Movement laboratories study how people walk, squat, reach and lift, and markers on skin or clothing slip too much for them. They need a passive, instrumented full-body exoskeleton: a frame worn on legs, arms and trunk that follows the wearer and records his movement. It doesn't drive or lift him. It must stop hips, knees and elbows before they are overstretched, leave the back and shoulders free, and soften knocks to chest, back and shoulders. Nothing may hang on the shoes. What lies on the upper body must be washable. Use is indoors and dry. Data go out by radio, and charging is from the laboratory's USB-C chargers.

The maker is a small firm that builds each suit to order for one laboratory. It has a general machine, sheet-metal, printing, sewing and electronics workshop, and outside suppliers for moulding, casting, heat treatment and coating.

| Need | Target or limit |
|---|---|
| Volume | 5 suits a year |
| Wearer | 1.8 m tall; hip joints 210 mm apart, 938 mm up; shoulders 390 mm apart, 1,406 mm up |
| Adjustment | hip to knee 400–470 mm; shoulder to elbow 270–305 mm |
| Mass | 7.4 kg |
| Reach behind the waist, standing | at most 260 mm |
| Hip | 105° forward, 25° back; 20° out, 8° in; turn 8° each way |
| Knee; elbow | 0–105°; 0–120° |
| Upper arm's turn about its length | 40° each way |
| Trunk | bend 30° forward, twist 30° each way |
| Load at end of travel | hip and knee 50 Nm; elbow 15 Nm |
| Joint angle resolution | 0.1° |
| Supply | 3.7 V, 1.7 W on average, 6 h a charge |
| Body fastenings | 50 N pull |

**Design reasoning**

## What the wearer's joints ask for

No axis needs a motor. Each of the wearer's joints must move freely and be measured; hips, knees and elbows must also end in a stop. The hard cases are the 50 Nm stops, because the limb pushes on its cuff well inside the side rail.

- Knee, at the bent stop: the cuff's straps then lie about 122 mm below the hinge, so the push is 50/0.122 = 410 N. It acts 91 mm inside the hinge and tilts it with 37 Nm.
- Hip, with the thigh set to 400 mm: the cuff is 246 mm below the hinge, so 50/0.246 = 203 N.
- Elbow: 15/0.196 = 77 N at the wrist.

## Letting hips, arms and back move about their own centres

| Choice | Alternative, at the brief's limits | Chosen |
|---|---|---|
| Trunk | A back frame hinged at the belt lies 160 mm below the back's bend: at 30° it slips 2 × 160 × sin 15° = 83 mm | No frame; inertial sensors on pelvis, back and upper arms |
| Hip | An upright hinge on the joint's axis would lie inside the body. Fixed axes behind the pelvis put the leg 82 mm off at 20° out with 8° of turn | Rear axes on a sideways ball slide |
| Arm turn | A fixed swivel, 90 mm from the arm's axis, is 62 mm off at 40°. A slide alone still leaves 33 mm | Slide, crank and swivel in series |

The legs hang from a belt and a pelvic plate. The arm linkages are strapped over a jacket and aren't joined to the leg frame.

## The hip behind the pelvis

Each hip slide travels 103 mm in and 66 mm out, on a 230 mm rail. Full abduction with full rotation uses 102 mm of the inward travel. Fully in, the carriage's end is 133 − 103 − 29.4 = 0.6 mm from the wearer's middle. This is why rotation ends at 10°: each further degree would take 4 mm more.

A 20 × 3 mm rod sets the depth over 70 mm. Below it are the upright rotation axis and the fore-and-aft abduction axis. A sprung plunger centres the rotation: 105 N × 7 mm = 0.74 Nm. A 14 × 2.5 mm steel tube then leads round to the hip. At the forward stop its rear end carries 50 + 203 × 0.149 = 80 Nm, or 80,000/223 = 359 MPa. It is therefore hardened after bending.

## Hinges that resist tilting

Hip, knee, crank and swivel share a 22 mm ear with two 14 mm polymer bushes, whose centres are 15 mm apart. At the knee's bent stop the dowel's force and the cuff's push add up:

(2,381 × 23.1 + 410 × 98.5)/15 = 6.4 kN on the near bush, or 65 MPa on 14 × 7 mm. The bush is allowed 80.

The elbow's 7.94 mm ear with 10 mm bushes would see over 400 MPa there. At the elbow itself the two forces are nearly at right angles and give at most 2.3 kN, or 76 MPa.

| Axis | Range | What ends it |
|---|---|---|
| Hip flexion | 31° back, 120° forward | 6 mm dowel, 21 mm out: 2,381 N at 50 Nm |
| Knee | 0–120° | the same |
| Elbow | 0–135° | 6 mm dowel, 17 mm out: 882 N at 15 Nm |
| Hip rotation | 10° each way | rubber buffer, 27 mm out |
| Hip abduction | 10° in, 25° out | dowel in a pinned collar |
| Crank; swivel | 62°; 137° | dowels, 21 mm out |

The hip and knee dowels bend at 2,381 × 4.6/21.2 = 517 MPa, so they are hardened. Their arcs are closed, out of the way of fingers.

## Cuffs, lengths and the offset knee

A 12 mm square bar slides in the thigh rail and sets hip to knee from 386 to 483 mm. A plate across the rail's lower end keeps a push on the leg from levering the bar out. The arm sets from 262 to 312 mm.

The knee hinge lies 30 mm behind the wearer's own knee, so the shin cuff runs on a 100 mm acetal shoe and creeps up the rail as he bends. The thigh and shin shells thicken from 2.5 mm to 14 and 9.5 mm between front and boss, where the stop loads them. A thigh shell of only 9 mm would be 6.8 mm thick beside its boss and see about 50 MPa, against PA12's 48. At 14 mm it is 9.9 mm thick there, and bending stress falls with the square of the wall: 50 × (6.8/9.9)² = 24 MPa.

## What the main families are made of

Five suits a year don't carry moulds, so shape comes from cutting and powder printing.

| Pieces | Material | Process and what it asks |
|---|---|---|
| Pelvic plate, cheeks, crank, shin rails, elbow struts | 7075-T6 | laser-cut plate; close holes drilled or reamed afterwards |
| Hip and knee blocks, thigh rails, rod clamps, yaw heads | 7075-T6 | milled from two or more sides |
| Yaw housings, cuff blocks, swivel hubs, elbow blocks | 6061-T6 | milled |
| Hip tubes; yaw shafts | 42CrMo4 | bent, hardened and ground; turned |
| Axles and plugs; plungers | 7075-T6; brass | turned |
| Shells, guards, armour, box, encoder housings | PA12 | laser-sintered |
| Slide shoes | acetal | milled |
| Jacket, sleeves, straps; liners | fabric; foam | stretched over a former and trimmed, or cut flat and wrapped |

Bought in are ball rails, bushes, dowels, magnets, buckle, battery and screws.

## Fourteen angles and six inertial sensors

A magnet in each hinge's axle or plug faces a 14-bit encoder: 360/16,384 = 0.022°. Six inertial sensors cover pelvis, back, upper arms and wrists. Each limb has one chain of four-core leads, plugged from encoder to encoder, with slack at the hinges. At each encoder, printed jaws grip the 2.4 mm leads in 2.2 mm bores, so the plugs aren't pulled.

The 3.3 V rail peaks at 350 + 14 × 15 + 6 × 5 = 590 mA. A 3 Ah cell gives 3.7 × 3/1.7 = 6.5 h.

## Building it and washing it

1. Press bushes and dowels into the loose links; bolt rails and belt to the pelvic plate.
2. Fit the box. The leads to its lid have service loops, so the lid can lie beside it while they are plugged.
3. Build each rear cluster and slide it onto its rod; then hang the leg.
4. Sew the jacket and stitch its armour on through holes in thin hems. It holds no metal; the back's sensor unclips, and the leads are drawn out, before washing.
5. Build each arm linkage on the bench and strap it on.
6. Plug in the leads, set the lengths on the wearer and zero the sensors.

For service, two screws free an encoder. With the plug or axle behind it out, the hinge comes apart and its bushes can be changed.

## Verdict against the brief

| Target | Verdict |
|---|---|
| 5 a year | met; no moulds |
| Wearer; adjustment | met: 386–483 and 262–312 mm; the jacket comes in this one size |
| 7.4 kg | **missed**: estimate 1.67 + 2 × 3.39 = 8.45 kg. Saving 1.05 kg means lighter plates, tubes, blocks and links throughout, each worked out again for its stop load, as the ball guides have too little strength to spare: would the laboratory rather accept 8.45 kg, plus what a thicker shin shell, wider hip guides and the change at the knee add? |
| 260 mm behind the waist | met: about 236 mm from the wearer's back, with the depth set fully back |
| Hip ranges | met with the arms and the other leg held clear: 120/31°, 25/10°, 10° each way |
| Knee range | **missed** on the wearer: the linkage turns 120°, but at 105° the cuff is 38 mm off his shin; a cross slide or a nearer hinge must mend that, and comfort then be tested |
| Elbow range | met: 135° |
| Arm turn | met with the arm held clear of the trunk: 45° each way; with it hanging, to be tested |
| Trunk; shoulders | no linkage limits the trunk while the arms are held clear, and none spans the shoulders; the cloth's give to be tested at 30° and with the arms raised |
| Hip 50 Nm | **missed**: the ball carriage is estimated at 1.06 times its static rating and needs a wider guide; the thigh shell sees about 24 MPa at the 400 mm setting, half of PA12's 48 |
| Knee 50 Nm | **missed**: the shin shell is estimated at its limit at the bent stop. The inner ends of its straps pull with half of the 410 N, and the wall, only 2.5 mm thick past the front, carries that round to the boss. Its thickness all that way must be worked out for 48/2 = 24 MPa or less, clear of the shin block and at some cost in mass |
| Elbow 15 Nm | to be tested: 76 of 80 MPa in the bush |
| 0.1° | met at the hinges: 0.022°; trunk and shoulders, by inertial sensors, to be tested |
| Supply, 6 h | met with a new cell: 6.5 h |
| USB-C, radio, indoor use | met; at 0.3 A a full charge takes about 3/0.3 = 10 h |
| Washing | met for the jacket, arm straps and wrist bands, which come off; the arm and forearm guards carry glued sensors and can only be wiped: does the laboratory accept that, or must these sensors unclip as the back's does? |
| Nothing on the shoes | met: the shin cuffs end 257 mm above the soles |
| Knocks; 50 N fastenings | to be tested |

These limits and open points remain:

- Ten degrees of hip rotation serve walking, but not a turn on the spot.
- The knee's error across the shin reaches 30 × (1 − cos 105°) = 38 mm, and nothing takes it up except 5 mm liners and straps, which can't. A cross slide in the shin cuff, or a hinge nearer the wearer's knee, must be worked out before release.
- The hip's ball carriage sees an estimated 70 Nm at the hip's stops, against a static rating of about 73 Nm. The push also acts 133 − 105 = 28 mm beside the carriage, which adds 203 × 0.028 = 6 Nm against about 58: 70/73 + 6/58 = 1.06. A wider guide must be fitted and proof-tested; its carriage can be no longer than this one, as the travel fills the rail.
- The arm's carriage reaches its static rating at an estimated 104 N at the wrist.

I haven't yet put the thicker shin shell, the wider hip guides or the change at the knee into the model that follows, and it can't be released without them. The mass holds it up too, until the laboratory accepts it or the suit is lighter; the model doesn't yet have the lighter plates, tubes, blocks and links.

design.py (build123d, millimetres) builds the pieces and their assembly, and ends with product, the parts list, where each made piece names the folder of its shop programs. Its other words: bodies: what moves as one, the first standing still; joins: how the copies of a body hold; joints: a tree, each at 0 in the pose drawn; stops: copies that meet at the end of a range; followers: pushed along until they touch; springs: their two ends; cables: drawn only; order: each copy with the way it comes from, and how far; show: about six seconds of the product at work; stands: false if it is held, hung or bolted down; mounted: what a wall, door or bench holds; slings: cloth or cord fast to two bodies; yearly: how many are made in a year; spec: the ratings, loads, sizes and flows of such a product; drives: what moves each axis. Part 1 of 4:

FILE: design.py
"""A passive, instrumented full-body exoskeleton: a belt carries two leg linkages, and two arm linkages are strapped over an armoured jacket.
An encoder on each of their fourteen hinges, and six inertial sensors for trunk, shoulders and wrists, measure how the wearer moves.

Limb frames have X forward, Y up the limb and Z outward. The right side is drawn; the left is its mirror image.
"""

import math
from contextlib import contextmanager
from functools import cache

from build123d import *


# ---------------------------------------------------------------- skeleton
LOWEST = 257.5  # heights are given above the wearer's soles; the assembly's zero is the lower edge of the shin cuffs
PELVIS_AT = (-240, -133, 1056)  # where the axes of hip rotation and abduction cross
PELVIS_PITCH = 6
HIP_AT = (0, -218, 938)
WEARER_HIP = (0, -105, 938)  # the wearer's own joint, about which the width slide lets the leg turn
KNEE_AT = (-30, -454, -5)  # in the thigh's frame
WEARER_KNEE = 30  # his own knee lies so far ahead of the hinge
WAIST_AT = (-105, 0, 1180)  # where his back bends
SHOULDER_AT = (-25, -195, 1406)  # all widths across the body are those of an average man
UPPER_ARM = 298

# Each hinge: (as drawn, least, most), from the upright standing posture
HIP = (-1, -31, 120)
KNEE = (11.5, 0, 120)
LEFT_HIP, LEFT_KNEE = -6, 6
HIP_ABDUCTION = (0, -10, 25)
HIP_ROTATION = (0, -10, 10)
TRUNK_TWIST, TRUNK_BEND = (0, -35, 35), (0, -15, 35)
SHOULDER_ABDUCTION = (12, -30, 90)
SHOULDER = (6, -45, 150)
CRANK, SWIVEL = (0, -5, 57), (0, -102, 35)  # with the arm slide, they follow an upper arm that turns 45 degrees each way
ELBOW = (20, 0, 135)
# Each slide: (least, most), from where it is drawn
WIDTH_SLIDE = (-103, 66)  # takes hip abduction and rotation together, each at the end of its range
DEPTH_SLIDE = (-62, 8)
THIGH_SLIDE = (-69, 28)  # hip to knee 386 to 483
ARM_SLIDE = (-36, 14)  # shoulder to elbow 262 to 312
SWIVEL_SLIDE = (-37, 71)

# ---------------------------------------------------------------- threads and fits
PITCH = {2.5: 0.45, 3: 0.5, 4: 0.7, 5: 0.8, 6: 1, 10: 1}
CLEAR = {2.5: 2.9, 3: 3.4, 4: 4.5, 5: 5.5}
SINK = {3: 6.72, 4: 8.96, 5: 11.2}  # ISO 10642 heads
LEAD_IN = 0.3
RUN = 0.04  # play of a shaft in its bush
SLIP = 0.1  # play of drawn rod and tube in their seats
PRESS = 0.03  # interference of bushes and shafts
PILOT_HOLE = 2.3  # for 2.9 mm screws in PA12
PLATE, THIN_PLATE = 6.35, 3.04
SLOT_W = 5.3  # for the M5 screws that set a length
STOP_SEAT, PIN_SEAT = 5.97, 3.98  # reamed under size, for dowels of 6 and 4 mm

# ---------------------------------------------------------------- the lapped hinge that ten joints share
EAR, BIG_EAR = 7.94, 22  # the more a hinge is tilted, the further apart its bushes stand
BUSH = (10, 12, 18, 4)  # bore, outside, flange, length
BIG_BUSH = (14.07, 16, 22, 8)
FLANGE = 1
END_PLAY = 0.3
THRUST = FLANGE + END_PLAY / 2
LAP, BIG_LAP = EAR / 2 + THRUST, BIG_EAR / 2 + THRUST  # from an ear's middle to the face of the other link
AXLE_HEAD_D, AXLE_HEAD, AXLE_SEAT, AXLE_THREAD = 18, 3, 4, 11
STUB_D, STUB_SEAT, STUB_FLANGE, STUB_SCREW_R = 14, 14.03, (34, 2.5), 13  # the flanged axle of hip, knee, crank and swivel
MAGNET_D, MAGNET_H, MAGNET_PLAY = 6, 2.5, 0.1
STOP_D, STOP_R, STOP_PLAY, STOP_OUT = 6, 17, 0.6, 8  # a stop dowel stands STOP_OUT out of its ear
BIG_STOP_R, BIG_RIM = 21, 28  # hip and knee take 50 Nm; their dowels run in closed arcs, out of the way of fingers
HEAD_R = 18.5
PLUG_D, PLUG_THREAD, PLUG_L = 19, 10, 12
SPANNER_D, SPANNER_R, SPANNER_DEPTH = 2, 6.5, 2

# ---------------------------------------------------------------- encoder
POD_R, POD_EAR_R, POD_SCREW = 13, 4, 14.5
POD_SCREWS = [(-POD_SCREW, 0), (POD_SCREW, 0)]
POD_ROOM_R, POD_THREAD = 11.5, 6.5
SPACER_H, BOARD_T, COVER_H, COVER_SEAT = 6.5, 1.6, 5, 2.6
SOCKET = (6, 4.3, 2.9)  # JST SH, four poles
SOCKET_Y = 3.6  # the two stand back to back
JAW_Y, JAW_W, JAW_GAP, JAW_BORE = (18, 22), 8, 0.1, 2.2  # spacer and cover squeeze each 2.4 mm lead by its jacket, 10 mm behind its plug

# ---------------------------------------------------------------- belt and pelvic plate
BELT_Z, BELT_W, BELT_T = 1020, 50, 2
BELT_BACK, BELT_FRONT, BELT_HALF, BELT_R = -146, 120, 172, 110
BUCKLE, BUCKLE_BAR, BUCKLE_LIP = (14, 64, 58), (16, 2), 28  # the bars' place and radius, and the lips' place
BELT_TAIL, BELT_LAP = 250, 16  # the tail that tightens it; degrees of the sewn lap
PAD_T = 8
BELT_SCREWS = [(y, z) for y in (-42, 42) for z in (-13, 13)]
PLATE_BEND_Z, PLATE_BEND_R = 1062, 26
PLATE_TOP, PLATE_NOTCH = 96, (22, 8)  # the waist tab passes through the notch: half width, top
WING_HALF, WING_H = 231, 26
TAB_AT, TAB_RUN, TAB_LAP = (-153, 1165), 104, 30  # an elastic tab keeps the jacket down: its upper end, its way to the belt, and its hook-and-loop lap

# ---------------------------------------------------------------- rear hip cluster
RAIL = (15, 10, 230, 40, 5.5)  # MGN15 ball rail: width, height, length, pitch of its screws, height of their seats
RAIL_MIDDLE = 116
CARRIAGE = (32, 16, 58.8, 4, (25, 25), 4)  # MGN15H: width, height over the rail's foot, length, gap under it, its holes along and across, their depth
BUFFER_D, BUFFER_L, BUFFER_PIN, BUFFER_Y = 10, 8, 28, 17
ROD_Y, ROD_D, ROD_WALL, ROD_BACK, ROD_FRONT = 40, 20, 3, -124, 58
HOLDER_L, HOLDER_W, HOLDER_FLANGE, HOLDER_D, HOLDER_PIN_X = 49, 34, 6.5, 26, 44
HOLDER_NOSE = (28, 14)  # reach and width: the nose meets the buffers, which stand under the rail
CLUSTER_W = 34
CLAMP_X, CLAMP_Y, CLAMP_SCREW, SLIT = (-22, 11), (20.5, 63), (-4, 57.5), 1.5
KEY_X, KEY_D, KEY_DEPTH, KEY_SEAT, KEY_PLAY = -4, 4, 2, 0.5, 0.3
YAW_HEAD = (25, 22, -35, 19)  # length, width, bottom, top
YAW_SEAT, YAW_PIN_X, YAW_PIN_HOLE = 25.5, -6.2, 6.2
YAW_STOP_R, YAW_TONGUE, YAW_LEDGE = 27, (9, 3.5), (6, 11)  # the buffer's distance; the tongue's thickness and rim; the ledge's rim and thickness
HOUSING_TOP, HOUSING_H = YAW_HEAD[2] - THRUST, 52
PLUNGER_Y, PLUNGER_D, PLUNGER_FACE, PLUNGER_HUB, PLUNGER_PIN = -27, 14, 3, 6, (6, 60)
GUIDE_X, GUIDE_W, GUIDE_BUSH = (-50, -30), 14, (6.06, 8, 10)
SPRING_D, SPRING_WIRE, SPRING_COILS, SPRING_FREE = 13, 1.8, 3.5, 19.5
CHEEK_SCREWS = {"clamp": [(-10, 25.5), (-1, 25.5)], "housing": [(-14, -42), (13, -50), (13, -74), (-13, -74)]}
CHEEK_DOWELS, CHEEK_SEAT = [(-18, 25.5), (7, 25.5)], 4.02  # the dowels carry the leg's moment
TUBE_D, TUBE_WALL, TUBE_R, TUBE_JOURNAL = 14, 2.5, 28, 13.94
TUBE_CORNERS = [(52, 0, 0), (102, -49, PELVIS_AT[1] - HIP_AT[1])]
COLLAR_T, COLLAR_R, CROSS_PIN_D = 9, 12, 4

# ---------------------------------------------------------------- leg
HIP_SOCKET = (22, 52)  # length, top
TUBE_END, HIP_PIN_Y = 28, 40
HIP_EYE, EYE_BUSH = (-25, -5), (6, 8, 11, 9)
BAR, BAR_PLAY, BAR_TOP, BAR_END = 12, 0.1, -91, -417
THIGH_RAIL_W, THIGH_RAIL_T, THIGH_FLOOR, THIGH_RAIL_L, THIGH_STEP, THIGH_SCREW_Y = 22, 16.2, 4, 232, -21, -98
RAIL_PLATE_Y, RAIL_PLATE = -218, (26, 20)
RAIL_PLATE_SCREWS = [(x, y) for x in (-8.5, 8.5) for y in (-5.5, 5.5)]
KEEPER_Y, KEEPER_H, KEEPER_WALL, KEEPER_EYE, KEEPER_PLAY = -145, 26, 2.5, -25, 0.4
CUFF_BLOCK_Y, CUFF_BLOCK, CUFF_SEAT = -343, (-16, 20, 38, 15), 9  # back, front, height, thickness; the height of its screws' seats
CUFF_SCREWS = [(x, y) for x in (-11, 11) for y in (-12, 12)]
KNEE_BLOCK = (-38, 14, -416.5, -382)  # back, front, bottom, top
KNEE_BLOCK_T, KNEE_SCREWS, KNEE_STOP, KNEE_HOLES_X = 18, (-390, -409), -12, (-28, -16)
SHIN_X, SHIN_W, SHIN_L, SHIN_STOPS = 18, 20, 226, (-18.5, -219)
SHIN_BLOCK_Y, SHIN_BLOCK, SHIN_PLAY = -77, (40, 50, 3), 0.25  # width, height, thickness of its top
SHOE_L, SHOE_W, SHOE_WEB, SHOE_STUDS, SHOE_STUD_D = 100, 24.5, 3.5, (-14, 14), 6
SHOE_GROOVE = (27, 8, 4.2)  # the lower stop's way into the shoe: end, width, depth
DRAG_PAD, DRAG_SEAT = (10, 3), 1.8
SHIN_SCREWS = [(x, y) for x in (-16, 16) for y in (-16, 16)]
SHELL_T, LINER_T, LINER_LIP, STRAP_W, STRAP_T = 2.5, 5, 5, 38, 1.5
LOOP_BAR, LOOP_POST, LOOP_PLAY, LAP_GAP = (8, 3), 5, 0.3, 0.1  # the bars on the shells round which the straps double back
THIGH_CUFF_AT, THIGH_UPPER_R, THIGH_LOWER_R = (22, 0, -113), 80, 73
THIGH_WINDOW = (-333, -279)
THIGH_BULGE = (11.5, -45)  # the shell's lower band is thickest between boss and front: by so much, at so many degrees from the front
THIGH_STRAPS, THIGH_LOOPS, THIGH_TAB = (-248, -354), (-88, 227), (218, 238)  # loops and tab in degrees from the front
SHIN_CUFF_AT, SHIN_R, SHIN_STRAPS, SHIN_LOOPS = (30, 0, -91), 63, (-84, -200), (96, 229)
SHIN_BULGE = (7, -45)  # the shell is thickest between boss and front: by so much, at so many degrees from the front
# Edges of the cuffs: (degrees from the front, bottom, top)
THIGH_EDGES = [(0, -378, -229), (25, -379, -224), (50, -382, -212), (75, -387, -198), (100, -390, -190), (125, -386, -198)]
SHIN_EDGES = [(0, -174, -82), (23, -179, -78), (46, -192, -67), (69, -211, -51), (92, -226, -38), (115, -228, -38), (138, -226, -50)]
SHIN_WINDOW = [(3, -166, 10), (18, -98, 12), (80, -134, 0), (80, -152, 0), (24, -184, 12)]

# ---------------------------------------------------------------- arm
ARM_RAIL_W, ARM_RAIL_Y, ARM_RAIL_Z, ARM_SCREW_Y = 24, (-138, -50), (53, 62), -103
SLIDER_W, SLIDER_PLAY, SLIDER_TOP, SLIDER_Z, SLIDER_FOOT = 12, 0.5, -90, 59.6, (-205.5, -187, -176)
ARM_RAIL_SCREWS = [(x, y) for x in (-9, 9) for y in (-56, -131)]
SLIDE_Y = -191
SLIDE_RAIL = (12, 8, 170, 25, 3.5)  # MGN12 ball rail, on the inner side of the rod
SLIDE_CARRIAGE = (27, 13, 45.4, 3, (20, 20), 3.5)  # MGN12H
PAD_X, PAD_POCKET = (-87.5, -36.5), (45.9, 2.8)  # the slider's pad, whose ends are the slide's stops, and the carriage's seat in it
STOP_SPACER, PIN_D = (3.2, 5.5, 6), 4  # the front stop is the head of the rail's last screw on a spacer, the rear one a pin
SLIDE_ROD_D, SLIDE_ROD_FLAT, SLIDE_ROD_X, SLIDE_TONGUE = 15.875, 5, (-166, 10), 8
SWIVEL_BODY, SWIVEL_CHANNEL = (15, 26, 29, 9), (16, 4)  # its ear's radius, and its plate's start, height and thickness; the width and depth of the rod's seat
# The swivel stands beside the arm, so it travels round it as the arm turns: the slide takes it fore and aft, and a crank under the body takes it inward
CRANK_L, CRANK_Y, CRANK_Z, CRANK_STOP, CRANK_POD = 52, -197, 93, -15, -45  # the place of its dowel and the turn of its encoder, in degrees
SWIVEL_X, SWIVEL_Z = -20, 88
HUB_HALF, HUB_SCREWS = 16.5, (-11.5, 11.5)
STRUT_Z, STRUT_W, ELBOW_STOP = 66, 14, 190
ELBOW_BLOCK = [(-58, -24, 4), (23, -22, 4), (23, 18, 4), (-80, 18, 4)]
ELBOW_TILT, ELBOW_RIM, ELBOW_RIM_H = 2, 2.5, 6
RODS_AT, RODS_TILT, RODS_SPAN, RODS_D, RODS_GAP = (-60, -5), 26.5, 202, 6, 16
ROD_BLOCK, ROD_BLOCK_SCREWS = (28, 28, 14), (-8, 8)
SLEEVE_R, SLEEVE_T, SLEEVE_END, ARM_STRAP_W = 51.5, 1, -165, 25
SLEEVE_EDGES = [(0, -15), (45, -15), (90, -18), (135, -70), (180, -100)]  # degrees from the outer side, top
SLEEVE_HEAD_H, SLEEVE_SEAM = 60, -25  # the sleeve's head over the shoulder, and the level seam under it; the armpit is left open
ARM_STRAPS, ARM_LOOPS = (-146.5, -114.5), (-12, 192)
SHEER_T, SHEER_SEAM, SHEER_LAP = 0.5, 1.5, (12, -22)  # the sheer stretch mesh over the elbow; it lies on the forearm from above its axis to below it
GUARD_T, GUARD_Y, GUARD_TOP, GUARD_END, SKIRT_TOP = 2, (-138, -48), 64.5, 6, 52.7
GUARD_PANEL = (26, 19, 78, 1)  # the raised field round each row of vents: place, width, height, rise
CAP_R, CAP_H, CAP_RIM, CAP_INSIDE = 63.5, 64, -40, 10
CAP_FACET = (44, -32, 26, 1)  # the raised field on its outer side: half width, foot, peak, rise
FOREARM = [(47, -5), (46, -60), (41, -125), (37, -176), (37, -210)]  # radius, along the forearm
FOREARM_GUARD_Y, WRIST_BAND_Y, WRIST_LOOPS = (-177.5, -28), -196, (-20, 200)
IMU, IMU_AT = (16, 22, 5), (4, -156, 45)
ARM_IMU_AT, PELVIS_IMU_AT = (-55, -70, 11), (7, 20)  # on the arm guard, and inside the box's left wall
BACK_IMU_AT = (-178.3, 1465, 36)  # place, height and tilt of its flat on the upper back plate
CATCH = (1.2, 10, 0.4, 0.2)  # the two walls that clip the sensor to the back plate: thickness, length, barb, play

# ---------------------------------------------------------------- vest and armour
# Rows: (height, back, front, half width)
VEST = [(1040, -141, 98, 166), (1120, -148, 99, 166), (1200, -156, 100, 164), (1275, -162, 101, 161), (1345, -165, 101, 159), (1405, -160, 94, 158),
        (1455, -144, 70, 152), (1492, -121, 43, 128), (1520, -98, 25, 92), (1545, -82, 16, 70)]
VEST_SEAM, VEST_T, VEST_FULL = -22, 1, 2.6
VEST_TOP, VEST_YOKE, VEST_ARMPIT, VEST_WAIST, VEST_FRONT_HEM, VEST_HEM = 1538, 1476, 1296, 1182, 1160, 1124
VEST_SIDE, VEST_NECK, VEST_OPENING = 140, 66, 36  # half widths; straight seams and armholes
COLLAR_STRAP, COLLAR_GLIDE = (52, 1444), 98  # its inner end and lower edge, and the place of its slider
CHEST_H, ARMOUR_T, HEM_W, HEM_T = 16, 1.6, 7, 1.2
STITCH_D, STITCH_PITCH = 2, 12  # each plate is stitched on by hand, through holes in a thin hem
CHEST_LOOP, CHEST_RIB, CHEST_STRAP_W = (104, 30, 1385), 53, 25  # the bars for the strap that closes the vest, and the reach of their posts
CHEST = [(40, 1200, 10), (75, 1188, 20), (148, 1212, 16), (146, 1300, 60), (128, 1400, 40), (112, 1434, 14), (40, 1440, 10)]
CHEST_SLOTS = [((108, 1412), (62, 1386)), ((108, 1392), (58, 1364)), ((110, 1373), (58, 1344)), ((112, 1354), (72, 1332)), ((80, 1413), (58, 1401)),
               ((88, 1306), (56, 1286)), ((108, 1298), (56, 1265)), ((114, 1280), (56, 1244)), ((120, 1263), (58, 1224)), ((122, 1244), (94, 1227)),
               ((138, 1318), (124, 1306)), ((140, 1298), (128, 1286)), ((141, 1278), (131, 1268))]
UPPER_BACK = [(1350, -191, -20, 132), (1394, -203, -20, 135), (1438, -193, -20, 134), (1478, -167, -20, 116), (1508, -135, -20, 90), (1530, -100, -20, 60)]
LOWER_BACK = [(1178, -235, -20, 136), (1220, -227, -20, 138), (1270, -210, -20, 138), (1312, -204, -20, 136), (1349, -199, -20, 133)]
BACK_SEAM, BACK_FULL = -60, 2.8
BACK_NOTCH = 1226  # top of the room for the box, as the wearer leans back
BACK_VENTS = {"upper": (1372, 1440, 1462), "lower": (1254, 1282, 1310)}

# ---------------------------------------------------------------- electronics box
BOX_Y, BOX_DEPTH, BOX_HALF, BOX_WALL = (62, 110), 62, 80, 2
BOX_SCREWS = [(-66, 0), (66, 0)]
LID_SCREWS = [(x, y) for x in (-74.5, 74.5) for y in (-18.5, 18.5)]
MAIN_BOARD, MAIN_BOARD_Z = (104, 36), 11  # so high that a USB-C plug passes the ball rail
MAIN_SCREWS = [(x, y) for x in (-48, 48) for y in (-14, 14)]
MAIN_SOCKETS = [(-38, -11), (-38, 11), (38, -11), (38, 11), (47, 0), (-47, 0)]  # left arm and leg, right arm and leg, back, pelvis
BATTERY, BATTERY_PLAY, BATTERY_PAD = (60, 40, 10), (0.6, 1), (40, 20, 1.5)  # the play, at each end and in thickness, lets the cell swell
CHARGE_X, CHARGE_SOCKET, CHARGE_PORT = -24, (9, 6.8, 3.2), (13, 8)  # USB-C receptacle, and room for its plug's body
SWITCH_AT, SWITCH_HOLE = (7, 14), (19.2, 12.9)  # rocker switch, 19 x 13 panel cut-out
PORT_AT, PORT = (-10, 42), (9, 22)
GROMMETS, GROMMET_D, GROMMET_BORE = [(-40, -11), (40, -11), (54, -5)], 7, 2  # each bore squeezes its lead
BATTERY_SOCKET, SWITCH_SOCKET, POWER_SOCKET = (-24, 12), (24, 12), (5.9, 4.5, 6)  # JST PH, two poles
LEAD_D, WIRE_D = 2.4, 1.2
SLACK_R, SERVICE_LOOP_Z = 10, 36  # the small turns of slack in the leads, and the height of those in the box
TIES = (128, 186)  # along the hip tube

# ---------------------------------------------------------------- sizes that follow
X, Y, Z = Vector(1, 0, 0), Vector(0, 1, 0), Vector(0, 0, 1)
BELOW, ABOVE = (Align.CENTER, Align.CENTER, Align.MAX), (Align.CENTER, Align.CENTER, Align.MIN)
SIDE_VIEW, UPRIGHT = Rot(90, 0, 0), Rot(-90, 0, 0)
RIGHT, LEFT = "right", "left"

PELVIS = Pos(PELVIS_AT) * SIDE_VIEW * Rot(0, 0, PELVIS_PITCH)
PELVIS_MIDDLE = PELVIS * Pos(0, 0, PELVIS_AT[1])
HIP_FRAME = Pos(HIP_AT) * SIDE_VIEW
SEAM_FRAME = Pos(SHOULDER_AT) * SIDE_VIEW * Rot(0, 0, SHOULDER[0])  # of the sleeve's head and the gusset, whose seams are square to it
ABDUCTED = Rot(-SHOULDER_ABDUCTION[0], 0, 0)
ARM_FRAME = SEAM_FRAME * ABDUCTED
ELBOW_FRAME = ARM_FRAME * Pos(0, -UPPER_ARM, STRUT_Z + LAP) * Rot(0, 0, ELBOW_TILT)
FOREARM_FRAME = ARM_FRAME * Pos(0, -UPPER_ARM, 0) * Rot(0, 0, ELBOW[0])
RODS_FRAME = ELBOW_FRAME * Pos(*RODS_AT, -EAR / 2 - ROD_BLOCK[2] / 2) * Rot(0, 0, RODS_TILT)
WRIST_FRAME = RODS_FRAME * Pos(0, -RODS_SPAN, 0)

LEAD_Z = SPACER_H + BOARD_T + 1.6  # where a lead leaves an encoder
BAR_Z = -BIG_LAP - THIGH_FLOOR - BAR / 2
SHIN_SEAT_Z = -BIG_LAP - EAR - SHIN_PLAY  # the face of the shin cuff's boss
SHOE_ROOM = EAR + 2 * SHIN_PLAY
SHIN_BLOCK_T = SHOE_ROOM + SHOE_WEB + SHIN_BLOCK[2]
STUB_L = EAR + 2 * BIG_LAP
COLLAR_X = YAW_HEAD[0] / 2 + THRUST
HOUSING_BOTTOM = HOUSING_TOP - HOUSING_H
YAW_JOURNAL = HOUSING_H + 2 * THRUST
PLUNGER_HUB_D = SPRING_D - 2 * SPRING_WIRE - 0.3
SPRING_X = (GUIDE_X[1], -YAW_HEAD[0] / 2 - PLUNGER_FACE)
SLIDE_FOOT_Z = SLIDER_Z - PAD_POCKET[1] + SLIDE_CARRIAGE[1]  # the plane on which the arm's ball rail lies
SLIDE_ROD_Z = SLIDE_FOOT_Z + SLIDE_ROD_FLAT
SLIDE_STOPS = (PAD_X[0] - SWIVEL_SLIDE[1] - PIN_D / 2, PAD_X[1] - SWIVEL_SLIDE[0] + STOP_SPACER[1] / 2)
SLIDE_HOLES = [SLIDE_STOPS[1] - k * SLIDE_RAIL[3] for k in range(7)]  # the first three screws pass through the rod into the swivel body
CRANK_SET = math.degrees(math.asin((CRANK_Z - SWIVEL_Z) / CRANK_L))  # how far the crank points inward, as drawn
CRANK_X = SWIVEL_X - CRANK_L * math.cos(math.radians(CRANK_SET))
TONGUE_X = CRANK_X - SWIVEL_BODY[0] - 1
SWIVEL_Y = CRANK_Y - 2 * BIG_LAP - EAR
SHIN_STOP_R = 3.5
SHIN_SLIDE = (SHIN_STOPS[1] + SHIN_STOP_R + SHOE_GROOVE[0] - SHIN_BLOCK_Y, SHIN_STOPS[0] - SHIN_STOP_R - SHIN_BLOCK[1] / 2 - SHIN_BLOCK_Y)


def polar(radius, degrees):
    return radius * math.cos(math.radians(degrees)), radius * math.sin(math.radians(degrees))


def local(frame, point):
    """A point of the product, as it lies in a frame."""
    return (frame.inverse() * Pos(point)).position


def travel(joint):
    return joint[2] - joint[1]


def middle(joint):
    return (joint[1] + joint[2]) / 2


def rail_holes(rail):
    count = math.ceil(rail[2] / rail[3])
    return [(k - (count - 1) / 2) * rail[3] for k in range(count)]


def carriage_holes(size):
    return [(x * size[4][0] / 2, y * size[4][1] / 2) for x in (-1, 1) for y in (-1, 1)]


def key_travel(slide):
    """The centres of a keyway's ends, such that the key screw meets them at the ends of the slide."""
    return slide[0] + KEY_PLAY / 2, slide[1] - KEY_PLAY / 2


def bend_back(radius, thickness, degrees):
    """How far before a corner the bend begins, on its outer face."""
    return (radius + thickness) * math.tan(math.radians(abs(degrees)) / 2)


PLATE_CORNER = local(PELVIS_MIDDLE, (BELT_BACK, 0, PLATE_BEND_Z))
PLATE_X = PLATE_CORNER.X - PLATE  # the pelvic plate's back, in the pelvis' frame
HOLDER_X = PLATE_X - CARRIAGE[1]
BOX_FRAME = PELVIS_MIDDLE * Pos(PLATE_X, sum(BOX_Y) / 2, 0) * Rot(0, -90, 0)
HIP_STOP_AT = polar(BIG_STOP_R, 90 + middle(HIP))
KNEE_STOP_AT = polar(BIG_STOP_R, KNEE_STOP)
STUB_SCREWS = [polar(STUB_SCREW_R, a) for a in range(45, 360, 90)]
CRANK_STOP_AT, SWIVEL_STOP_AT = polar(BIG_STOP_R, CRANK_STOP), (BIG_STOP_R, 0)
ELBOW_STOP_AT = polar(STOP_R, ELBOW_STOP + ELBOW[0] - ELBOW_TILT)
BUFFERS = [end + math.copysign(HOLDER_NOSE[1] + BUFFER_D, end) / 2 - PELVIS_AT[1] for end in WIDTH_SLIDE]  # from the middle

# Bent strips: (start, heading, thickness, moves). A move is a length, or (inside radius, degrees to the left).
_set = bend_back(PLATE_BEND_R, PLATE, PELVIS_PITCH)
PLATE_STRIP = ((PLATE_CORNER.X, PLATE_TOP), -90, -PLATE,
               [PLATE_TOP - PLATE_CORNER.Y - _set, (PLATE_BEND_R, -PELVIS_PITCH), PLATE_BEND_Z - BELT_Z + BELT_W / 2 - _set])
_side, _across = BELT_FRONT - BELT_BACK - 2 * BELT_R, BELT_HALF - BELT_R
_corner = (BELT_R - BELT_T - PAD_T, 90)
PAD_STRIP = ((BELT_BACK + BELT_R + _side, BELT_HALF - BELT_T), 180, PAD_T, [_side, _corner, 2 * _across, _corner, _side])


def ring_strip(radius, thickness, start, degrees):
    """A strip that lies on a cylinder of that radius, anticlockwise from the angle start."""
    return polar(radius + thickness, start), start + 90, thickness, [(radius, degrees)]


def strap_strip(thickness, circles, first=0, last=0):
    """A strap that is led round circles (x, y, radius): to the left, or to the right if the radius is negative.
    It lies so many degrees on the first and the last; a radius of 0 is a plain end."""
    faces = [(Vector(x, y), r + thickness * (r > 0)) for x, y, r in circles]
    runs = [(math.degrees(math.atan2((b - a).Y, (b - a).X) + math.asin((ra - rb) / (b - a).length)), math.sqrt((b - a).length ** 2 - (ra - rb) ** 2))
            for (a, ra), (b, rb) in zip(faces, faces[1:])]
    headings = [runs[0][0] - math.copysign(first, circles[0][2]), *(heading for heading, _ in runs), runs[-1][0] + math.copysign(last, circles[-1][2])]
    moves = []
    for k, (_, _, r) in enumerate(circles):
        turn = headings[k + 1] - headings[k]
        moves += [(abs(r), turn % math.copysign(360, r))] * (r != 0) + [length for _, length in runs[k:k + 1]]
    start = faces[0][0] + Vector(polar(faces[0][1], headings[0] - 90))
    return (start.X, start.Y), headings[0], thickness, moves


def lapped_strip(radius, seam, lap, hump):
    """A strap right round a limb, and round a hump (x, y, radius) beside it, whose end climbs onto its beginning at the angle seam and laps it by so many degrees."""
    limb, over, step_r = (0, 0, radius), radius + STRAP_T + LAP_GAP, 8
    step = (*polar(over + LAP_GAP - step_r, seam - 2), step_r)
    circles = [limb, hump, limb, step, (0, 0, over)]
    leaves = strap_strip(STRAP_T, circles)[1] - 90
    return strap_strip(STRAP_T, circles, (leaves - seam) % 360, lap)


def loop_bar(radius, angle, way):
    """The two rounded edges (x, y) of a shell's bar: the one at that angle, round which the strap turns, and the one that lies back along the strap."""
    reach = radius + STRAP_T + LOOP_BAR[1] / 2 + LOOP_PLAY + LAP_GAP
    return polar(reach, angle), polar(reach, angle + way * math.degrees((LOOP_BAR[0] - LOOP_BAR[1]) / reach))


def looped_strip(radius, loops, short, lap, bulge=None):
    """A strap between two bars of a shell. It doubles back round both: for a short lap at the first, which is sewn on the legs, and a long hook-and-loop lap at the second.
    If it passes over a bulge of the shell."""
    turn, over = -LOOP_BAR[1] / 2 - LOOP_PLAY, -radius - STRAP_T - LAP_GAP
    centres = [polar(*bulge), (0, 0)] if bulge else [(0, 0)]
    edges = [[(x + dx, y + dy, turn) for x, y in loop_bar(radius, angle, way)] for angle, way, (dx, dy) in zip(loops, (1, -1), (centres[0], centres[-1]))]
    return strap_strip(STRAP_T, [(*centres[0], over), *edges[0][::-1], *[(*centre, radius) for centre in centres], *edges[1], (*centres[-1], over)], short, lap)


# The straps are cut from hook-and-loop tape that grips itself with either face
UPPER_STRAP_STRIP = lapped_strip(THIGH_UPPER_R, 90, 70, (-THIGH_CUFF_AT[0], THIGH_CUFF_AT[2] - BAR_Z - 4, 17))
LOWER_STRAP_STRIP = looped_strip(THIGH_LOWER_R, THIGH_LOOPS, 30, 70, THIGH_BULGE)
SHIN_STRAP_STRIP = looped_strip(SHIN_R, SHIN_LOOPS, 25, 55)
ARM_STRAP_STRIP = looped_strip(SLEEVE_R, ARM_LOOPS, 35, 60)
WRIST_BAND_STRIP = looped_strip(FOREARM[-1][0], WRIST_LOOPS, 45, 80)
_x, _y, _r = CHEST_LOOP[0], CHEST_LOOP[1], LOOP_BAR[1] / 2 + LAP_GAP / 2
CHEST_STRAP_STRIP = strap_strip(STRAP_T, [(_x + _r + STRAP_T, 8 - _y, 0), (_x, _y, _r), (_x, -_y, _r), (_x + STRAP_T + LAP_GAP, 7 - _y, _r),
                                          (_x + _r + 2 * STRAP_T + LAP_GAP, _y, 0)])

# The waist tab runs down from the vest, round belt and pad, and laps onto itself
_down, _out, _half, _r = Vector(polar(1, PELVIS_PITCH - 90)), Vector(polar(1, PELVIS_PITCH + 180)), (BELT_T + PAD_T) / 2, 8
_top, _bottom = ((BELT_BACK + _half, BELT_Z + s * BELT_W / 2, -_half - LAP_GAP) for s in (1, -1))
_start, _leaves, _returns, _end = ((*tuple(Vector(TAB_AT) + _down * run + _out * off)[:2], r) for run, off, r in (
    (0, STRAP_T, 0), (TAB_RUN, -_r, _r), (TAB_RUN - 2, 2 * STRAP_T + LAP_GAP + _r, _r), (TAB_RUN - TAB_LAP, STRAP_T + LAP_GAP, 0)))
WAIST_TAB_STRIP = strap_strip(STRAP_T, [_start, _leaves, _top, _bottom, _top, _returns, _end])

# The belt doubles back round a bar in each half of the buckle: on the right for a sewn lap, on the left under a ladder lock's lip, as a tail to pull
_corners = [(x, y, BELT_R - BELT_T) for x, y in ((BELT_FRONT - BELT_R, _across), (BELT_BACK + BELT_R, _across), (BELT_BACK + BELT_R, -_across), (BELT_FRONT - BELT_R, -_across))]
BUCKLE_BAR_X, BUCKLE_LIP_X = BELT_FRONT + BUCKLE_BAR[1] + LAP_GAP, BELT_FRONT + LAP_GAP + 2 * BELT_T
_left, _right = ([(BELT_FRONT - BELT_R, s * _across, -BELT_R - LAP_GAP), (BUCKLE_LIP_X, s * BUCKLE_LIP, BELT_T), (BUCKLE_BAR_X, s * BUCKLE_BAR[0], -BUCKLE_BAR[1] - LAP_GAP)] for s in (1, -1))
_tail = BELT_TAIL - (_across - BUCKLE_BAR[0]) - BELT_R * math.pi / 2
BELT_STRIP = strap_strip(BELT_T, [(BELT_FRONT - BELT_R - _tail, BELT_HALF + LAP_GAP, 0), *_left, *_corners, *_right[::-1]], last=BELT_LAP)
SLEEVE_STRIP = ring_strip(SLEEVE_R - SLEEVE_T, SLEEVE_T, 90.3, 359.4)
UPPER_LINER_STRIP = ring_strip(THIGH_UPPER_R - SHELL_T - LINER_T, LINER_T, -123, 246)
LOWER_LINER_STRIP = ring_strip(THIGH_LOWER_R - SHELL_T - LINER_T, LINER_T, -123, 246)
SHIN_LINER_STRIP = ring_strip(SHIN_R - SHELL_T - LINER_T, LINER_T, -108, 216)

_down = local(PELVIS, Vector(HIP_AT) + (0, 0, TUBE_END))
TUBE_POINTS = [Vector(-COLLAR_X, 0, 0), *map(Vector, TUBE_CORNERS),
               Vector(_down.X + (TUBE_CORNERS[1][1] - _down.Y) * math.tan(math.radians(PELVIS_PITCH)), *TUBE_CORNERS[1][1:]), _down]


# ================================================================ features that many pieces use
def drill(way, points, d, depth, sink=0):
    """Holes into the face that looks along way, with a 90 degree countersink of diameter sink."""
    with Locations(*[Plane(p, z_dir=way) for p in points]):
        Cylinder(d / 2, depth, align=BELOW, mode=Mode.SUBTRACT)
        if sink:
            Cone(d / 2, sink / 2, (sink - d) / 2, align=BELOW, mode=Mode.SUBTRACT)


def ream(way, points, d, depth, through=True):
    """Reamed or bored holes with a lead-in at each mouth."""
    drill(way, points, d, depth, d + 2 * LEAD_IN)
    if through:
        drill(-way, [Vector(p) - way * depth for p in points], d, depth, d + 2 * LEAD_IN)


def tap_blind(way, points, d, depth):
    drill(way, points, d, depth)
    drill(way, points, round(d - PITCH[d], 2), depth + 2 * PITCH[d])


def at_z(points, z):
    return [(x, y, z) for x, y in points]


def ear(centre, stop, thick=EAR, bore=BUSH[1], pod=0, tapped=()):
    """The holes of a hinge's ear: the seat of its bushes, its stop dowel, and the screws of its encoder, which is turned by pod.
    tapped: the sides from which those are tapped blind."""
    middle_at = Vector(centre)
    ream(Z, [middle_at + Z * (thick / 2)], bore, thick)
    ream(Z, [middle_at + Vector(*stop, thick / 2)], STOP_SEAT, thick)
    screws = [middle_at + Vector(p).rotate(Axis.Z, pod) for p in POD_SCREWS]
    for side in tapped:
        tap_blind(Z * side, [p + Z * (side * thick / 2) for p in screws], 2.5, POD_THREAD)
    if not tapped:
        drill(Z, [p + Z * (thick / 2) for p in screws], 2.5, thick)


def axle_seat():
    """The axle's blind seat in the other link, whose face is z = 0; its screw comes from behind, and draws it onto the seat's floor."""
    ream(Z, [(0, 0, 0)], BUSH[0], AXLE_SEAT, through=False)
    drill(-Z, [(0, 0, -EAR)], CLEAR[5], EAR, SINK[5])


def stub_seat(face=(0, 0, 0)):
    """The bore and the tapped holes for a stub axle, about that point of a link's outer face."""
    ream(Z, [face], STUB_SEAT, EAR)
    drill(Z, [Vector(face) + p for p in STUB_SCREWS], 3, EAR)


def stop_arc(start, degrees, radius=STOP_R, d=STOP_D):
    """Cuts from a sketch the track of a stop dowel, whose ends are the joint's stops."""
    short = math.degrees(STOP_PLAY / 2 / radius)
    SlotArc(Edge.make_circle(radius, start_angle=start + short, end_angle=start + degrees - short), d + STOP_PLAY, mode=Mode.SUBTRACT)


def setting_slot(ends, turn=0):
    """A slot for a sketch, whose ends stop M5 screws that stand at those two places along it."""
    with Locations(polar(sum(ends) / 2, turn)):
        SlotOverall(abs(ends[1] - ends[0]) + 5, SLOT_W, rotation=turn)


def around(*circles):
    """The face inside a band that runs anticlockwise round circles (x, y, radius). A negative radius is an inside corner."""
    runs = []
    for (x0, y0, r0), (x1, y1, r1) in zip(circles, circles[1:] + circles[:1]):
        heading = math.atan2(y1 - y0, x1 - x0) + math.asin((r0 - r1) / math.hypot(x1 - x0, y1 - y0))
        along, out = Vector(math.cos(heading), math.sin(heading)), Vector(math.sin(heading), -math.cos(heading))
        runs.append((Vector(x0, y0) + out * r0, Vector(x1, y1) + out * r1, along))
    edges = []
    for (start, end, along), (following, _, _) in zip(runs, runs[1:] + runs[:1]):
        edges.append(Edge.make_line(start, end))
        if (following - end).length > 1e-6:
            edges.append(Edge.make_tangent_arc(end, along, following))
    return Face(Wire(edges))


def polygon(corners):
    """The face inside corners (x, y, radius), which run anticlockwise and are rounded."""
    circles = []
    for before, (x, y, radius), after in zip(corners[-1:] + corners[:-1], corners, corners[1:] + corners[:1]):
        a, b = (Vector(before[:2]) - (x, y)).normalized(), (Vector(after[:2]) - (x, y)).normalized()
        centre = Vector(x, y) + (a + b) * (radius / a.cross(b).length)
        circles.append((centre.X, centre.Y, math.copysign(radius, b.cross(a).Z)))
    return around(*circles)


def rectangle(x0, x1, y0, y1, radius=0):
    return polygon([(x0, y0, radius), (x1, y0, radius), (x1, y1, radius), (x0, y1, radius)])


def symmetric(corners):
    """Corners of a right half, from the bottom up, followed by their mirror images."""
    return corners + [(-x, y, r) for x, y, r in reversed(corners)]


def prism(face, z0, z1, plane=Plane.XY, mode=Mode.ADD):
    """Extrudes a sketch between two heights above a plane."""
    extrude(plane.offset(z0).location * face, z1 - z0, plane.z_dir, mode=mode)


def strip_edges(strip, offset=0):
    """The lines and arcs of a bent strip's face, or of a layer beside it."""
    start, heading, thickness, moves = strip
    point, along, edges = Vector(start), Vector(polar(1, heading)), []
    for move in moves:
        left = Z.cross(along)
        if isinstance(move, tuple):
            radius, degrees = move
            centre = point + left * math.copysign(radius + abs(thickness) * (degrees * thickness > 0), degrees)
            edges.append(Edge.make_three_point_arc(*[centre + (point + left * offset - centre).rotate(Axis.Z, degrees * k) for k in (0, 0.5, 1)]))
            point, along = centre + (point - centre).rotate(Axis.Z, degrees), along.rotate(Axis.Z, degrees)
        else:
            edges.append(Edge.make_line(point + left * offset, point + left * offset + along * move))
            point += along * move
    return edges


def bent(strip, width):
    """Extrudes a bent strip to its width, which lies evenly about z = 0."""
    near, far = strip_edges(strip), strip_edges(strip, strip[2])
    ends = [Edge.make_line(near[0] @ 0, far[0] @ 0), Edge.make_line(near[-1] @ 1, far[-1] @ 1)]
    prism(Face(Wire(near + far + ends)), -width / 2, width / 2)


def wrap(radius, rows):
    """A band round Z that trims a cuff: rows are (degrees, bottom, top), and its edges are square to the cylinder."""
    return Solid.make_loft([Wire.make_polygon([(*polar(radius + dr, a), z) for dr, z in ((-18, low), (12, low), (12, high), (-18, high))]) for a, low, high in rows])


def both_sides(rows):
    return [(-a, *rest) for a, *rest in reversed(rows[1:])] + list(rows)


def body(rows, seam, full, grow=0.0):
    """A smooth upright solid through rows (height, back, front, half width), widest at x = seam. full: 2 is an ellipse, 4 nearly square.
    grow moves its skin outward."""
    def skin(row, turn):
        z, back, front, half = row
        c, s = math.cos(turn), math.sin(turn)
        reach = (abs(c) ** full + abs(s) ** full) ** (-1 / full)
        return Vector(seam + (front - seam if c > 0 else seam - back) * c * reach, half * s * reach, z)

    rings = []
    for k, row in enumerate(rows):
        below, above, points = rows[max(k - 1, 0)], rows[min(k + 1, len(rows) - 1)], []
        for turn in (math.tau * i / 32 for i in range(32)):
            out = (skin(row, turn + 0.01) - skin(row, turn - 0.01)).cross(Z).normalized()
            rise = skin(above, turn) - skin(below, turn)
            points.append(skin(row, turn) + out * grow * math.hypot(1, rise.dot(out) / rise.Z))
        rings.append(Wire([Edge.make_spline(points, periodic=True, parameters=list(range(33)))]))
    return Solid.make_loft(rings)


def handed(part, side, plane=Plane.XY):
    return part if side == RIGHT else mirror(part, plane)


# ================================================================ the hinge and its encoder
def make_axle():
    """A pin spanner holds it by the two holes in its head."""
    with BuildPart() as axle:
        with Locations((0, 0, LAP)):
            Cylinder((BUSH[0] - RUN) / 2, 2 * LAP + AXLE_SEAT, align=BELOW)
            Cylinder(AXLE_HEAD_D / 2, AXLE_HEAD, align=ABOVE)
        chamfer(axle.edges().group_by(Axis.Z)[0] + axle.edges().group_by(Axis.Z)[-1], LEAD_IN)
        drill(Z, [(0, 0, LAP + AXLE_HEAD)], MAGNET_D + MAGNET_PLAY, MAGNET_H)
        drill(Z, [(x, 0, LAP + AXLE_HEAD) for x in (-SPANNER_R, SPANNER_R)], SPANNER_D, SPANNER_DEPTH)
        drill(-Z, [(0, 0, -LAP - AXLE_SEAT)], 5, AXLE_THREAD)
        drill(-Z, [(0, 0, -LAP - AXLE_SEAT)], 5 - PITCH[5], 2 * LAP + AXLE_SEAT + AXLE_HEAD)
    return axle.part


def make_stub_axle():
    """Passes through its link from behind, where four screws hold and clock its flange; z = 0 lies on the link."""
    with BuildPart() as stub:
        Cylinder(STUB_D / 2, STUB_L, align=ABOVE)
        Cylinder(STUB_FLANGE[0] / 2, STUB_FLANGE[1], align=BELOW)
        chamfer(stub.edges().group_by(Axis.Z)[0] + stub.edges().group_by(Axis.Z)[-1], LEAD_IN)
        drill(Z, [(0, 0, STUB_L)], PLUG_THREAD - PITCH[PLUG_THREAD], STUB_L + STUB_FLANGE[1])
        drill(Z, [(0, 0, STUB_L)], PLUG_THREAD, PLUG_L + 3)
        drill(-Z, at_z(STUB_SCREWS, -STUB_FLANGE[1]), CLEAR[3], STUB_FLANGE[1], SINK[3])
    return stub.part


def make_magnet_plug():
    """Closes a 14 mm hollow shaft, keeps it in its bushes and carries its magnet."""
    with BuildPart() as plug:
        Cylinder(PLUG_D / 2, AXLE_HEAD, align=ABOVE)
        Cylinder(PLUG_THREAD / 2, PLUG_L, align=BELOW)
        chamfer(plug.edges().group_by(Axis.Z)[0], 0.7)
        chamfer(plug.edges().group_by(Axis.Z)[-1], LEAD_IN)
        prism(Face(Wire.make_circle(PLUG_THREAD / 2), [Wire.make_circle(PLUG_THREAD / 2 - 0.8)]), -2, 0, mode=Mode.SUBTRACT)  # thread relief
        drill(Z, [(0, 0, AXLE_HEAD)], MAGNET_D + MAGNET_PLAY, MAGNET_H)
        drill(Z, [(x, 0, AXLE_HEAD) for x in (-SPANNER_R, SPANNER_R)], SPANNER_D, SPANNER_DEPTH)
    return plug.part


def pod_outline(grow=0):
    return around((POD_SCREW, 0, POD_EAR_R + grow), (0, 0, POD_R + grow), (-POD_SCREW, 0, POD_EAR_R + grow), (0, 0, POD_R + grow))


def make_encoder_spacer():
    """Carries the board, and the lower jaw for each of its two leads."""
    near, far = JAW_Y
    with BuildPart() as spacer:
        prism(pod_outline(), 0, SPACER_H)
        jaws = symmetric([(POD_R - 1, 0, 0), (far, SPACER_H, 0), (far, LEAD_Z, 0), (near, LEAD_Z, 0), (near, SPACER_H, 0)])
        prism(polygon(jaws), -JAW_W / 2, JAW_W / 2, Plane.YZ)
        drill(Z, [(0, 0, SPACER_H)], 2 * POD_ROOM_R, SPACER_H)
        drill(Z, at_z(POD_SCREWS, SPACER_H), CLEAR[2.5], SPACER_H)
        drill(Y, [(0, far, LEAD_Z)], JAW_BORE, 2 * far)
    return spacer.part


def make_encoder_board():
    with BuildPart() as board:
        prism(pod_outline(), 0, BOARD_T)
        drill(Z, at_z(POD_SCREWS, BOARD_T), 2.7, BOARD_T)
    return board.part


def make_encoder_cover():
    """Has room for the board's parts, its plugs and their bare cores, and the upper jaw for each lead."""
    half, lead, (near, far) = JAW_W / 2 + 0.2, LEAD_Z - SPACER_H - BOARD_T, JAW_Y
    with BuildPart() as cover:
        prism(pod_outline(), 0, COVER_SEAT)
        Cylinder(POD_R - 1, COVER_H, align=ABOVE)
        chamfer(cover.edges().group_by(Axis.Z)[-1], 0.8)
        prism(rectangle(-half - 1.4, half + 1.4, -far, far), 0, COVER_H)
        prism(rectangle(-9, 9, -7.5, 7.5, 3), 0, COVER_H - 1.4, mode=Mode.SUBTRACT)
        prism(rectangle(-half, half, -near, near), 0, COVER_H - 1.4, mode=Mode.SUBTRACT)
        prism(rectangle(-half, half, -far, far), 0, lead + JAW_GAP, mode=Mode.SUBTRACT)
        drill(Y, [(0, far, lead)], JAW_BORE, 2 * far)
        drill(-Z, at_z(POD_SCREWS, 0), CLEAR[2.5], COVER_H)
        drill(-Z, at_z(POD_SCREWS, COVER_SEAT), 5, COVER_H)
    return cover.part


# ================================================================ belt and pelvic plate
def make_belt():
    with BuildPart() as belt:
        bent(BELT_STRIP, BELT_W)
        drill(-X, [(BELT_BACK, y, z) for y, z in BELT_SCREWS], CLEAR[4], BELT_T)
    return belt.part


def make_belt_pad():
    with BuildPart() as pad:
        bent(PAD_STRIP, BELT_W)
        drill(-X, [(BELT_BACK + BELT_T, y, z) for y, z in BELT_SCREWS], 11, PAD_T)
    return pad.part


FROM_BEHIND = Plane((0, 0, 0), Z, -X)  # in a limb frame: across, up
FROM_ABOVE = Plane((0, 0, 0), X, Y)  # in a limb frame: forward, inward
FROM_FRONT = Plane.YZ  # in the product's frame: across, up


def make_pelvic_plate():
    """Two legs are bolted to the belt. Each wing carries a ball rail, and has a tab for the outer buffer."""
    low, high, (notch, notch_top), tab = ROD_Y - WING_H / 2, ROD_Y + WING_H / 2, PLATE_NOTCH, BUFFER_Y - 8
    with BuildPart() as plate:
        bent(PLATE_STRIP, 2 * WING_HALF)
        with BuildSketch(mode=Mode.PRIVATE) as shape:
            add(polygon(symmetric([(notch, notch_top, 6), (notch, -90, 0), (52, -90, 0), (52, low, 16), (BUFFERS[1] - 9, low, 8), (BUFFERS[1] - 9, tab, 7), (BUFFERS[1] + 7, tab, 7),
                                   (WING_HALF, low + 3, 8), (WING_HALF, high, 5), (74, high, 10), (74, PLATE_TOP, 10)])))
            add(rectangle(-54, 54, high, 84, 10), mode=Mode.SUBTRACT)
        prism(shape.sketch, -120, -60, FROM_BEHIND, Mode.INTERSECT)
        fillet(plate.edges().filter_by(lambda edge: edge.length < 2 * PLATE).sort_by(Axis.Y)[:4], 6)
        drill(-X, [(PLATE_X, ROD_Y, s * RAIL_MIDDLE + dz) for s in (-1, 1) for dz in rail_holes(RAIL)], 3, PLATE)
        ream(-X, [(PLATE_X, BUFFER_Y, s * z) for s in (-1, 1) for z in BUFFERS], STOP_SEAT, PLATE, through=False)
        drill(-X, [(PLATE_X, sum(BOX_Y) / 2 + y, z) for z, y in BOX_SCREWS], 4, PLATE)
        drill(X.rotate(Axis.Z, -PELVIS_PITCH), [local(PELVIS_MIDDLE, (BELT_BACK, y, BELT_Z + z)) for y, z in BELT_SCREWS], 4, PLATE)
    return plate.part


# ================================================================ vest and armour
@cache
def torso(grow=0.0):
    return body(VEST, VEST_SEAM, VEST_FULL, grow)

@cache
def vest_panel(y0, y1, z0, z1, x0, x1, layer=(0.0, -VEST_T)):
    """The part of the vest between those seams. The stretch mesh takes the body's curves, and its panels are butted with flatlock seams."""
    with BuildPart() as panel:
        add(torso(layer[0]))
        prism(rectangle(y0, y1, z0, z1), x0, x1, FROM_FRONT, Mode.INTERSECT)
        add(torso(layer[1]), mode=Mode.SUBTRACT)
    return panel.part


def stitch_holes(rays):
    """Holes square through a hem, where rays (start, way) meet the vest."""
    spots = [torso().find_intersection_points(Axis(*ray))[0] for ray in rays]
    with Locations(*[Plane(at, z_dir=out) for at, out in spots]):
        Cylinder(STITCH_D / 2, 3 * HEM_T, mode=Mode.SUBTRACT)


def make_waist_tab():
    return webbing(WAIST_TAB_STRIP, STRAP_W)


def make_vest_tail():
    """Stretch mesh over the small of the back; it gives as the wearer turns."""
    return vest_panel(-VEST_SIDE, VEST_SIDE, VEST_HEM, VEST_WAIST, -250, VEST_SEAM)


def make_vest_back():
    return vest_panel(-VEST_SIDE, VEST_SIDE, VEST_WAIST, VEST_TOP, -250, VEST_SEAM)


def make_vest_side(side):
    return handed(vest_panel(-200, -VEST_SIDE, VEST_FRONT_HEM, VEST_ARMPIT, -250, 200), side, Plane.XZ)


def make_vest_front(side):
    return handed(vest_panel(-VEST_SIDE, -VEST_OPENING, VEST_FRONT_HEM, VEST_YOKE, VEST_SEAM, 200), side, Plane.XZ)


def make_vest_yoke(side):
    # The neckline is square
    return handed(vest_panel(-VEST_SIDE, -VEST_NECK, VEST_YOKE, VEST_TOP, VEST_SEAM, 200), side, Plane.XZ)


def make_collar_strap(side):
    # Its lap through the slider is left out
    inner, low = COLLAR_STRAP
    return handed(vest_panel(2 - VEST_SIDE, -inner, low, low + CHEST_STRAP_W, VEST_SEAM, 200, (STRAP_T, 0.0)), side, Plane.XZ)


@cache
def chest_plate():
    def rims(inset):
        """The plate's outline at the back and at the front, toward which it narrows."""
        mid_y, mid_z = sum(c[0] for c in CHEST) / len(CHEST), sum(c[1] for c in CHEST) / len(CHEST)
        for x, inner, upright in ((0, -22, 2), (130, 12, 20)):
            corners = [(-y - (inset + inner) * (y < mid_y) + inset * (y > mid_y), z + (inset * 1.3 + upright) * (1 if z < mid_z else -1), r) for y, z, r in reversed(CHEST)]
            yield FROM_FRONT.offset(x).location * polygon(corners).outer_wire()

    def bevelled(inset):
        return Solid.make_loft(list(rims(inset)))

    x, y, z = CHEST_LOOP
    half, (width, thick) = CHEST_STRAP_W / 2 + 1, LOOP_BAR
    posts, edges = (z - half - LOOP_POST, z + half), [(x, -y, thick / 2), (x, width - thick - y, thick / 2)]
    with BuildPart() as hollow:
        add(torso(CHEST_H - ARMOUR_T) & bevelled(ARMOUR_T))
        for post in posts:  # each runs on inside the plate, as a rib under its face
            prism(rectangle(x - thick, x + CHEST_H, -CHEST_RIB, 0), post, post + LOOP_POST, mode=Mode.SUBTRACT)
    with BuildPart() as plate:
        add(torso(CHEST_H) & bevelled(0))
        add(torso(HEM_T) & bevelled(-HEM_W))
        add(hollow.part, mode=Mode.SUBTRACT)
        add(torso(), mode=Mode.SUBTRACT)
        prism(around(*edges), z - half, z + half)
        for post in posts:
            prism(around((x, thick - CHEST_RIB, thick / 2), edges[1]), post, post + LOOP_POST)
        with BuildSketch(FROM_FRONT):
            for (y0, z0), (y1, z1) in CHEST_SLOTS:
                SlotCenterPoint((-(y0 + y1) / 2, (z0 + z1) / 2), (-y1, z1), 6.5)
        extrude(amount=150, mode=Mode.SUBTRACT)
        rays = []
        for back, front in zip(*(rim.edges() for rim in rims(-HEM_W / 2))):
            count = round(front.length / STITCH_PITCH)
            rays += [(front @ t, back @ t - front @ t) for t in ((k + 0.5) / count for k in range(count))]
        stitch_holes(rays)
    return plate.part


def make_chest_plate(side):
    return handed(chest_plate(), side, Plane.XZ)


def make_chest_strap():
    return webbing(CHEST_STRAP_STRIP, CHEST_STRAP_W)


def back_plate(which, rows):
    """A hollow, vented plate, whose hem lies on the vest at both sides. The leads run up inside it."""
    with BuildPart() as plate:
        add(torso(HEM_T))
        prism(polygon(symmetric([(half + HEM_W / 2, z, 0) for z, _, _, half in rows])), -250, BACK_SEAM, FROM_FRONT, Mode.INTERSECT)
        add(body(rows, BACK_SEAM, BACK_FULL))
        add(body([(rows[0][0] - 0.2, *rows[0][1:]), *rows[1:-1], (rows[-1][0] + 0.2, *rows[-1][1:])], BACK_SEAM, BACK_FULL, -ARMOUR_T), mode=Mode.SUBTRACT)
        add(torso(), mode=Mode.SUBTRACT)
        with BuildSketch(FROM_FRONT.offset(-120)):
            with Locations(*[(y, z) for y in (-52, 52) for z in BACK_VENTS[which]]):
                SlotOverall(50, 7)
        extrude(amount=-130, mode=Mode.SUBTRACT)
        seam = Wire.make_polygon([(-250, half + 1, z) for z, _, _, half in rows[:5]], close=False)
        count = round(seam.length / STITCH_PITCH)
        stitch_holes([((p.X, s * p.Y, p.Z), X) for p in (seam @ ((k + 0.5) / count) for k in range(count)) for s in (-1, 1)])
    return plate.part


BACK_IMU_FRAME = Plane((BACK_IMU_AT[0], 0, BACK_IMU_AT[1]), -Y, (-X).rotate(Axis.Y, BACK_IMU_AT[2])).location  # across, up the back, outward


def make_upper_back_plate():
    """The trunk's inertial sensor clips onto a flat, between two barbed walls and four corner stops, and comes off for washing."""
    (thick, length, barb, play), (width, height, top) = CATCH, IMU
    side, end = width / 2 + play, height / 2 + play
    with BuildPart() as cradle:
        prism(rectangle(-side - thick, side + thick, -end - thick, end + thick, 2), -2.4, 1.5)
        prism(rectangle(-side, side, -end, end, 1), 0, 2, mode=Mode.SUBTRACT)
        prism(rectangle(-LEAD_D, LEAD_D, -height, height), 0, 2, mode=Mode.SUBTRACT)
        wall = [(side + thick, 0, 0), (side + thick, top + 2, 0), (side + 0.2, top + 2, 0), (side - play - barb, top + 0.5, 0), (side - play - barb, top + 0.1, 0), (side, top + 0.1, 0), (side, 0, 0)]
        for corners in (wall, symmetric(wall)[len(wall):]):
            prism(polygon(corners), -length / 2, length / 2, Plane.XZ)
    with BuildPart() as plate:
        add(back_plate("upper", UPPER_BACK))
        add(BACK_IMU_FRAME * cradle.part)
    return plate.part


def make_lower_back_plate():
    with BuildPart() as plate:
        add(back_plate("lower", LOWER_BACK))
        prism(rectangle(-BOX_HALF - 12, BOX_HALF + 12, LOWER_BACK[0][0] - 20, BACK_NOTCH, 12), -250, -150, FROM_FRONT, Mode.SUBTRACT)
    return plate.part


# ================================================================ electronics box; its Z points backward
BOX_H = BOX_Y[1] - BOX_Y[0]


def make_box():
    with BuildPart() as box:
        prism(rectangle(-BOX_HALF, BOX_HALF, -BOX_H / 2, BOX_H / 2, 5), 0, BOX_DEPTH)
        with BuildSketch(Plane.XY.offset(BOX_WALL)):
            RectangleRounded(2 * (BOX_HALF - BOX_WALL), BOX_H - 2 * BOX_WALL, 2.5)
        extrude(amount=BOX_DEPTH, mode=Mode.SUBTRACT)
        with Locations(*at_z(LID_SCREWS, BOX_DEPTH)):
            Cylinder(4, 12, align=BELOW)
        drill(Z, at_z(LID_SCREWS, BOX_DEPTH), PILOT_HOLE, 10)
        with Locations(*at_z(MAIN_SCREWS, BOX_WALL)):
            Cylinder(3.5, MAIN_BOARD_Z - BOX_WALL, align=ABOVE)
        drill(Z, at_z(MAIN_SCREWS, MAIN_BOARD_Z), PILOT_HOLE, MAIN_BOARD_Z - 1)
        drill(Z, at_z(BOX_SCREWS, BOX_WALL), CLEAR[4], BOX_WALL)
        with Locations((BOX_HALF, *SWITCH_AT)):
            Box(4 * BOX_WALL, *SWITCH_HOLE, mode=Mode.SUBTRACT)
        with Locations((0, *PORT_AT)):
            Box(3 * BOX_HALF, *PORT, mode=Mode.SUBTRACT)
        with BuildSketch(Plane.XZ.offset(BOX_H / 2 - BOX_WALL)):
            with Locations((CHARGE_X, MAIN_BOARD_Z + BOARD_T + CHARGE_SOCKET[2] / 2)):
                RectangleRounded(*CHARGE_PORT, 2)
        extrude(amount=BOX_WALL, mode=Mode.SUBTRACT)
    return box.part
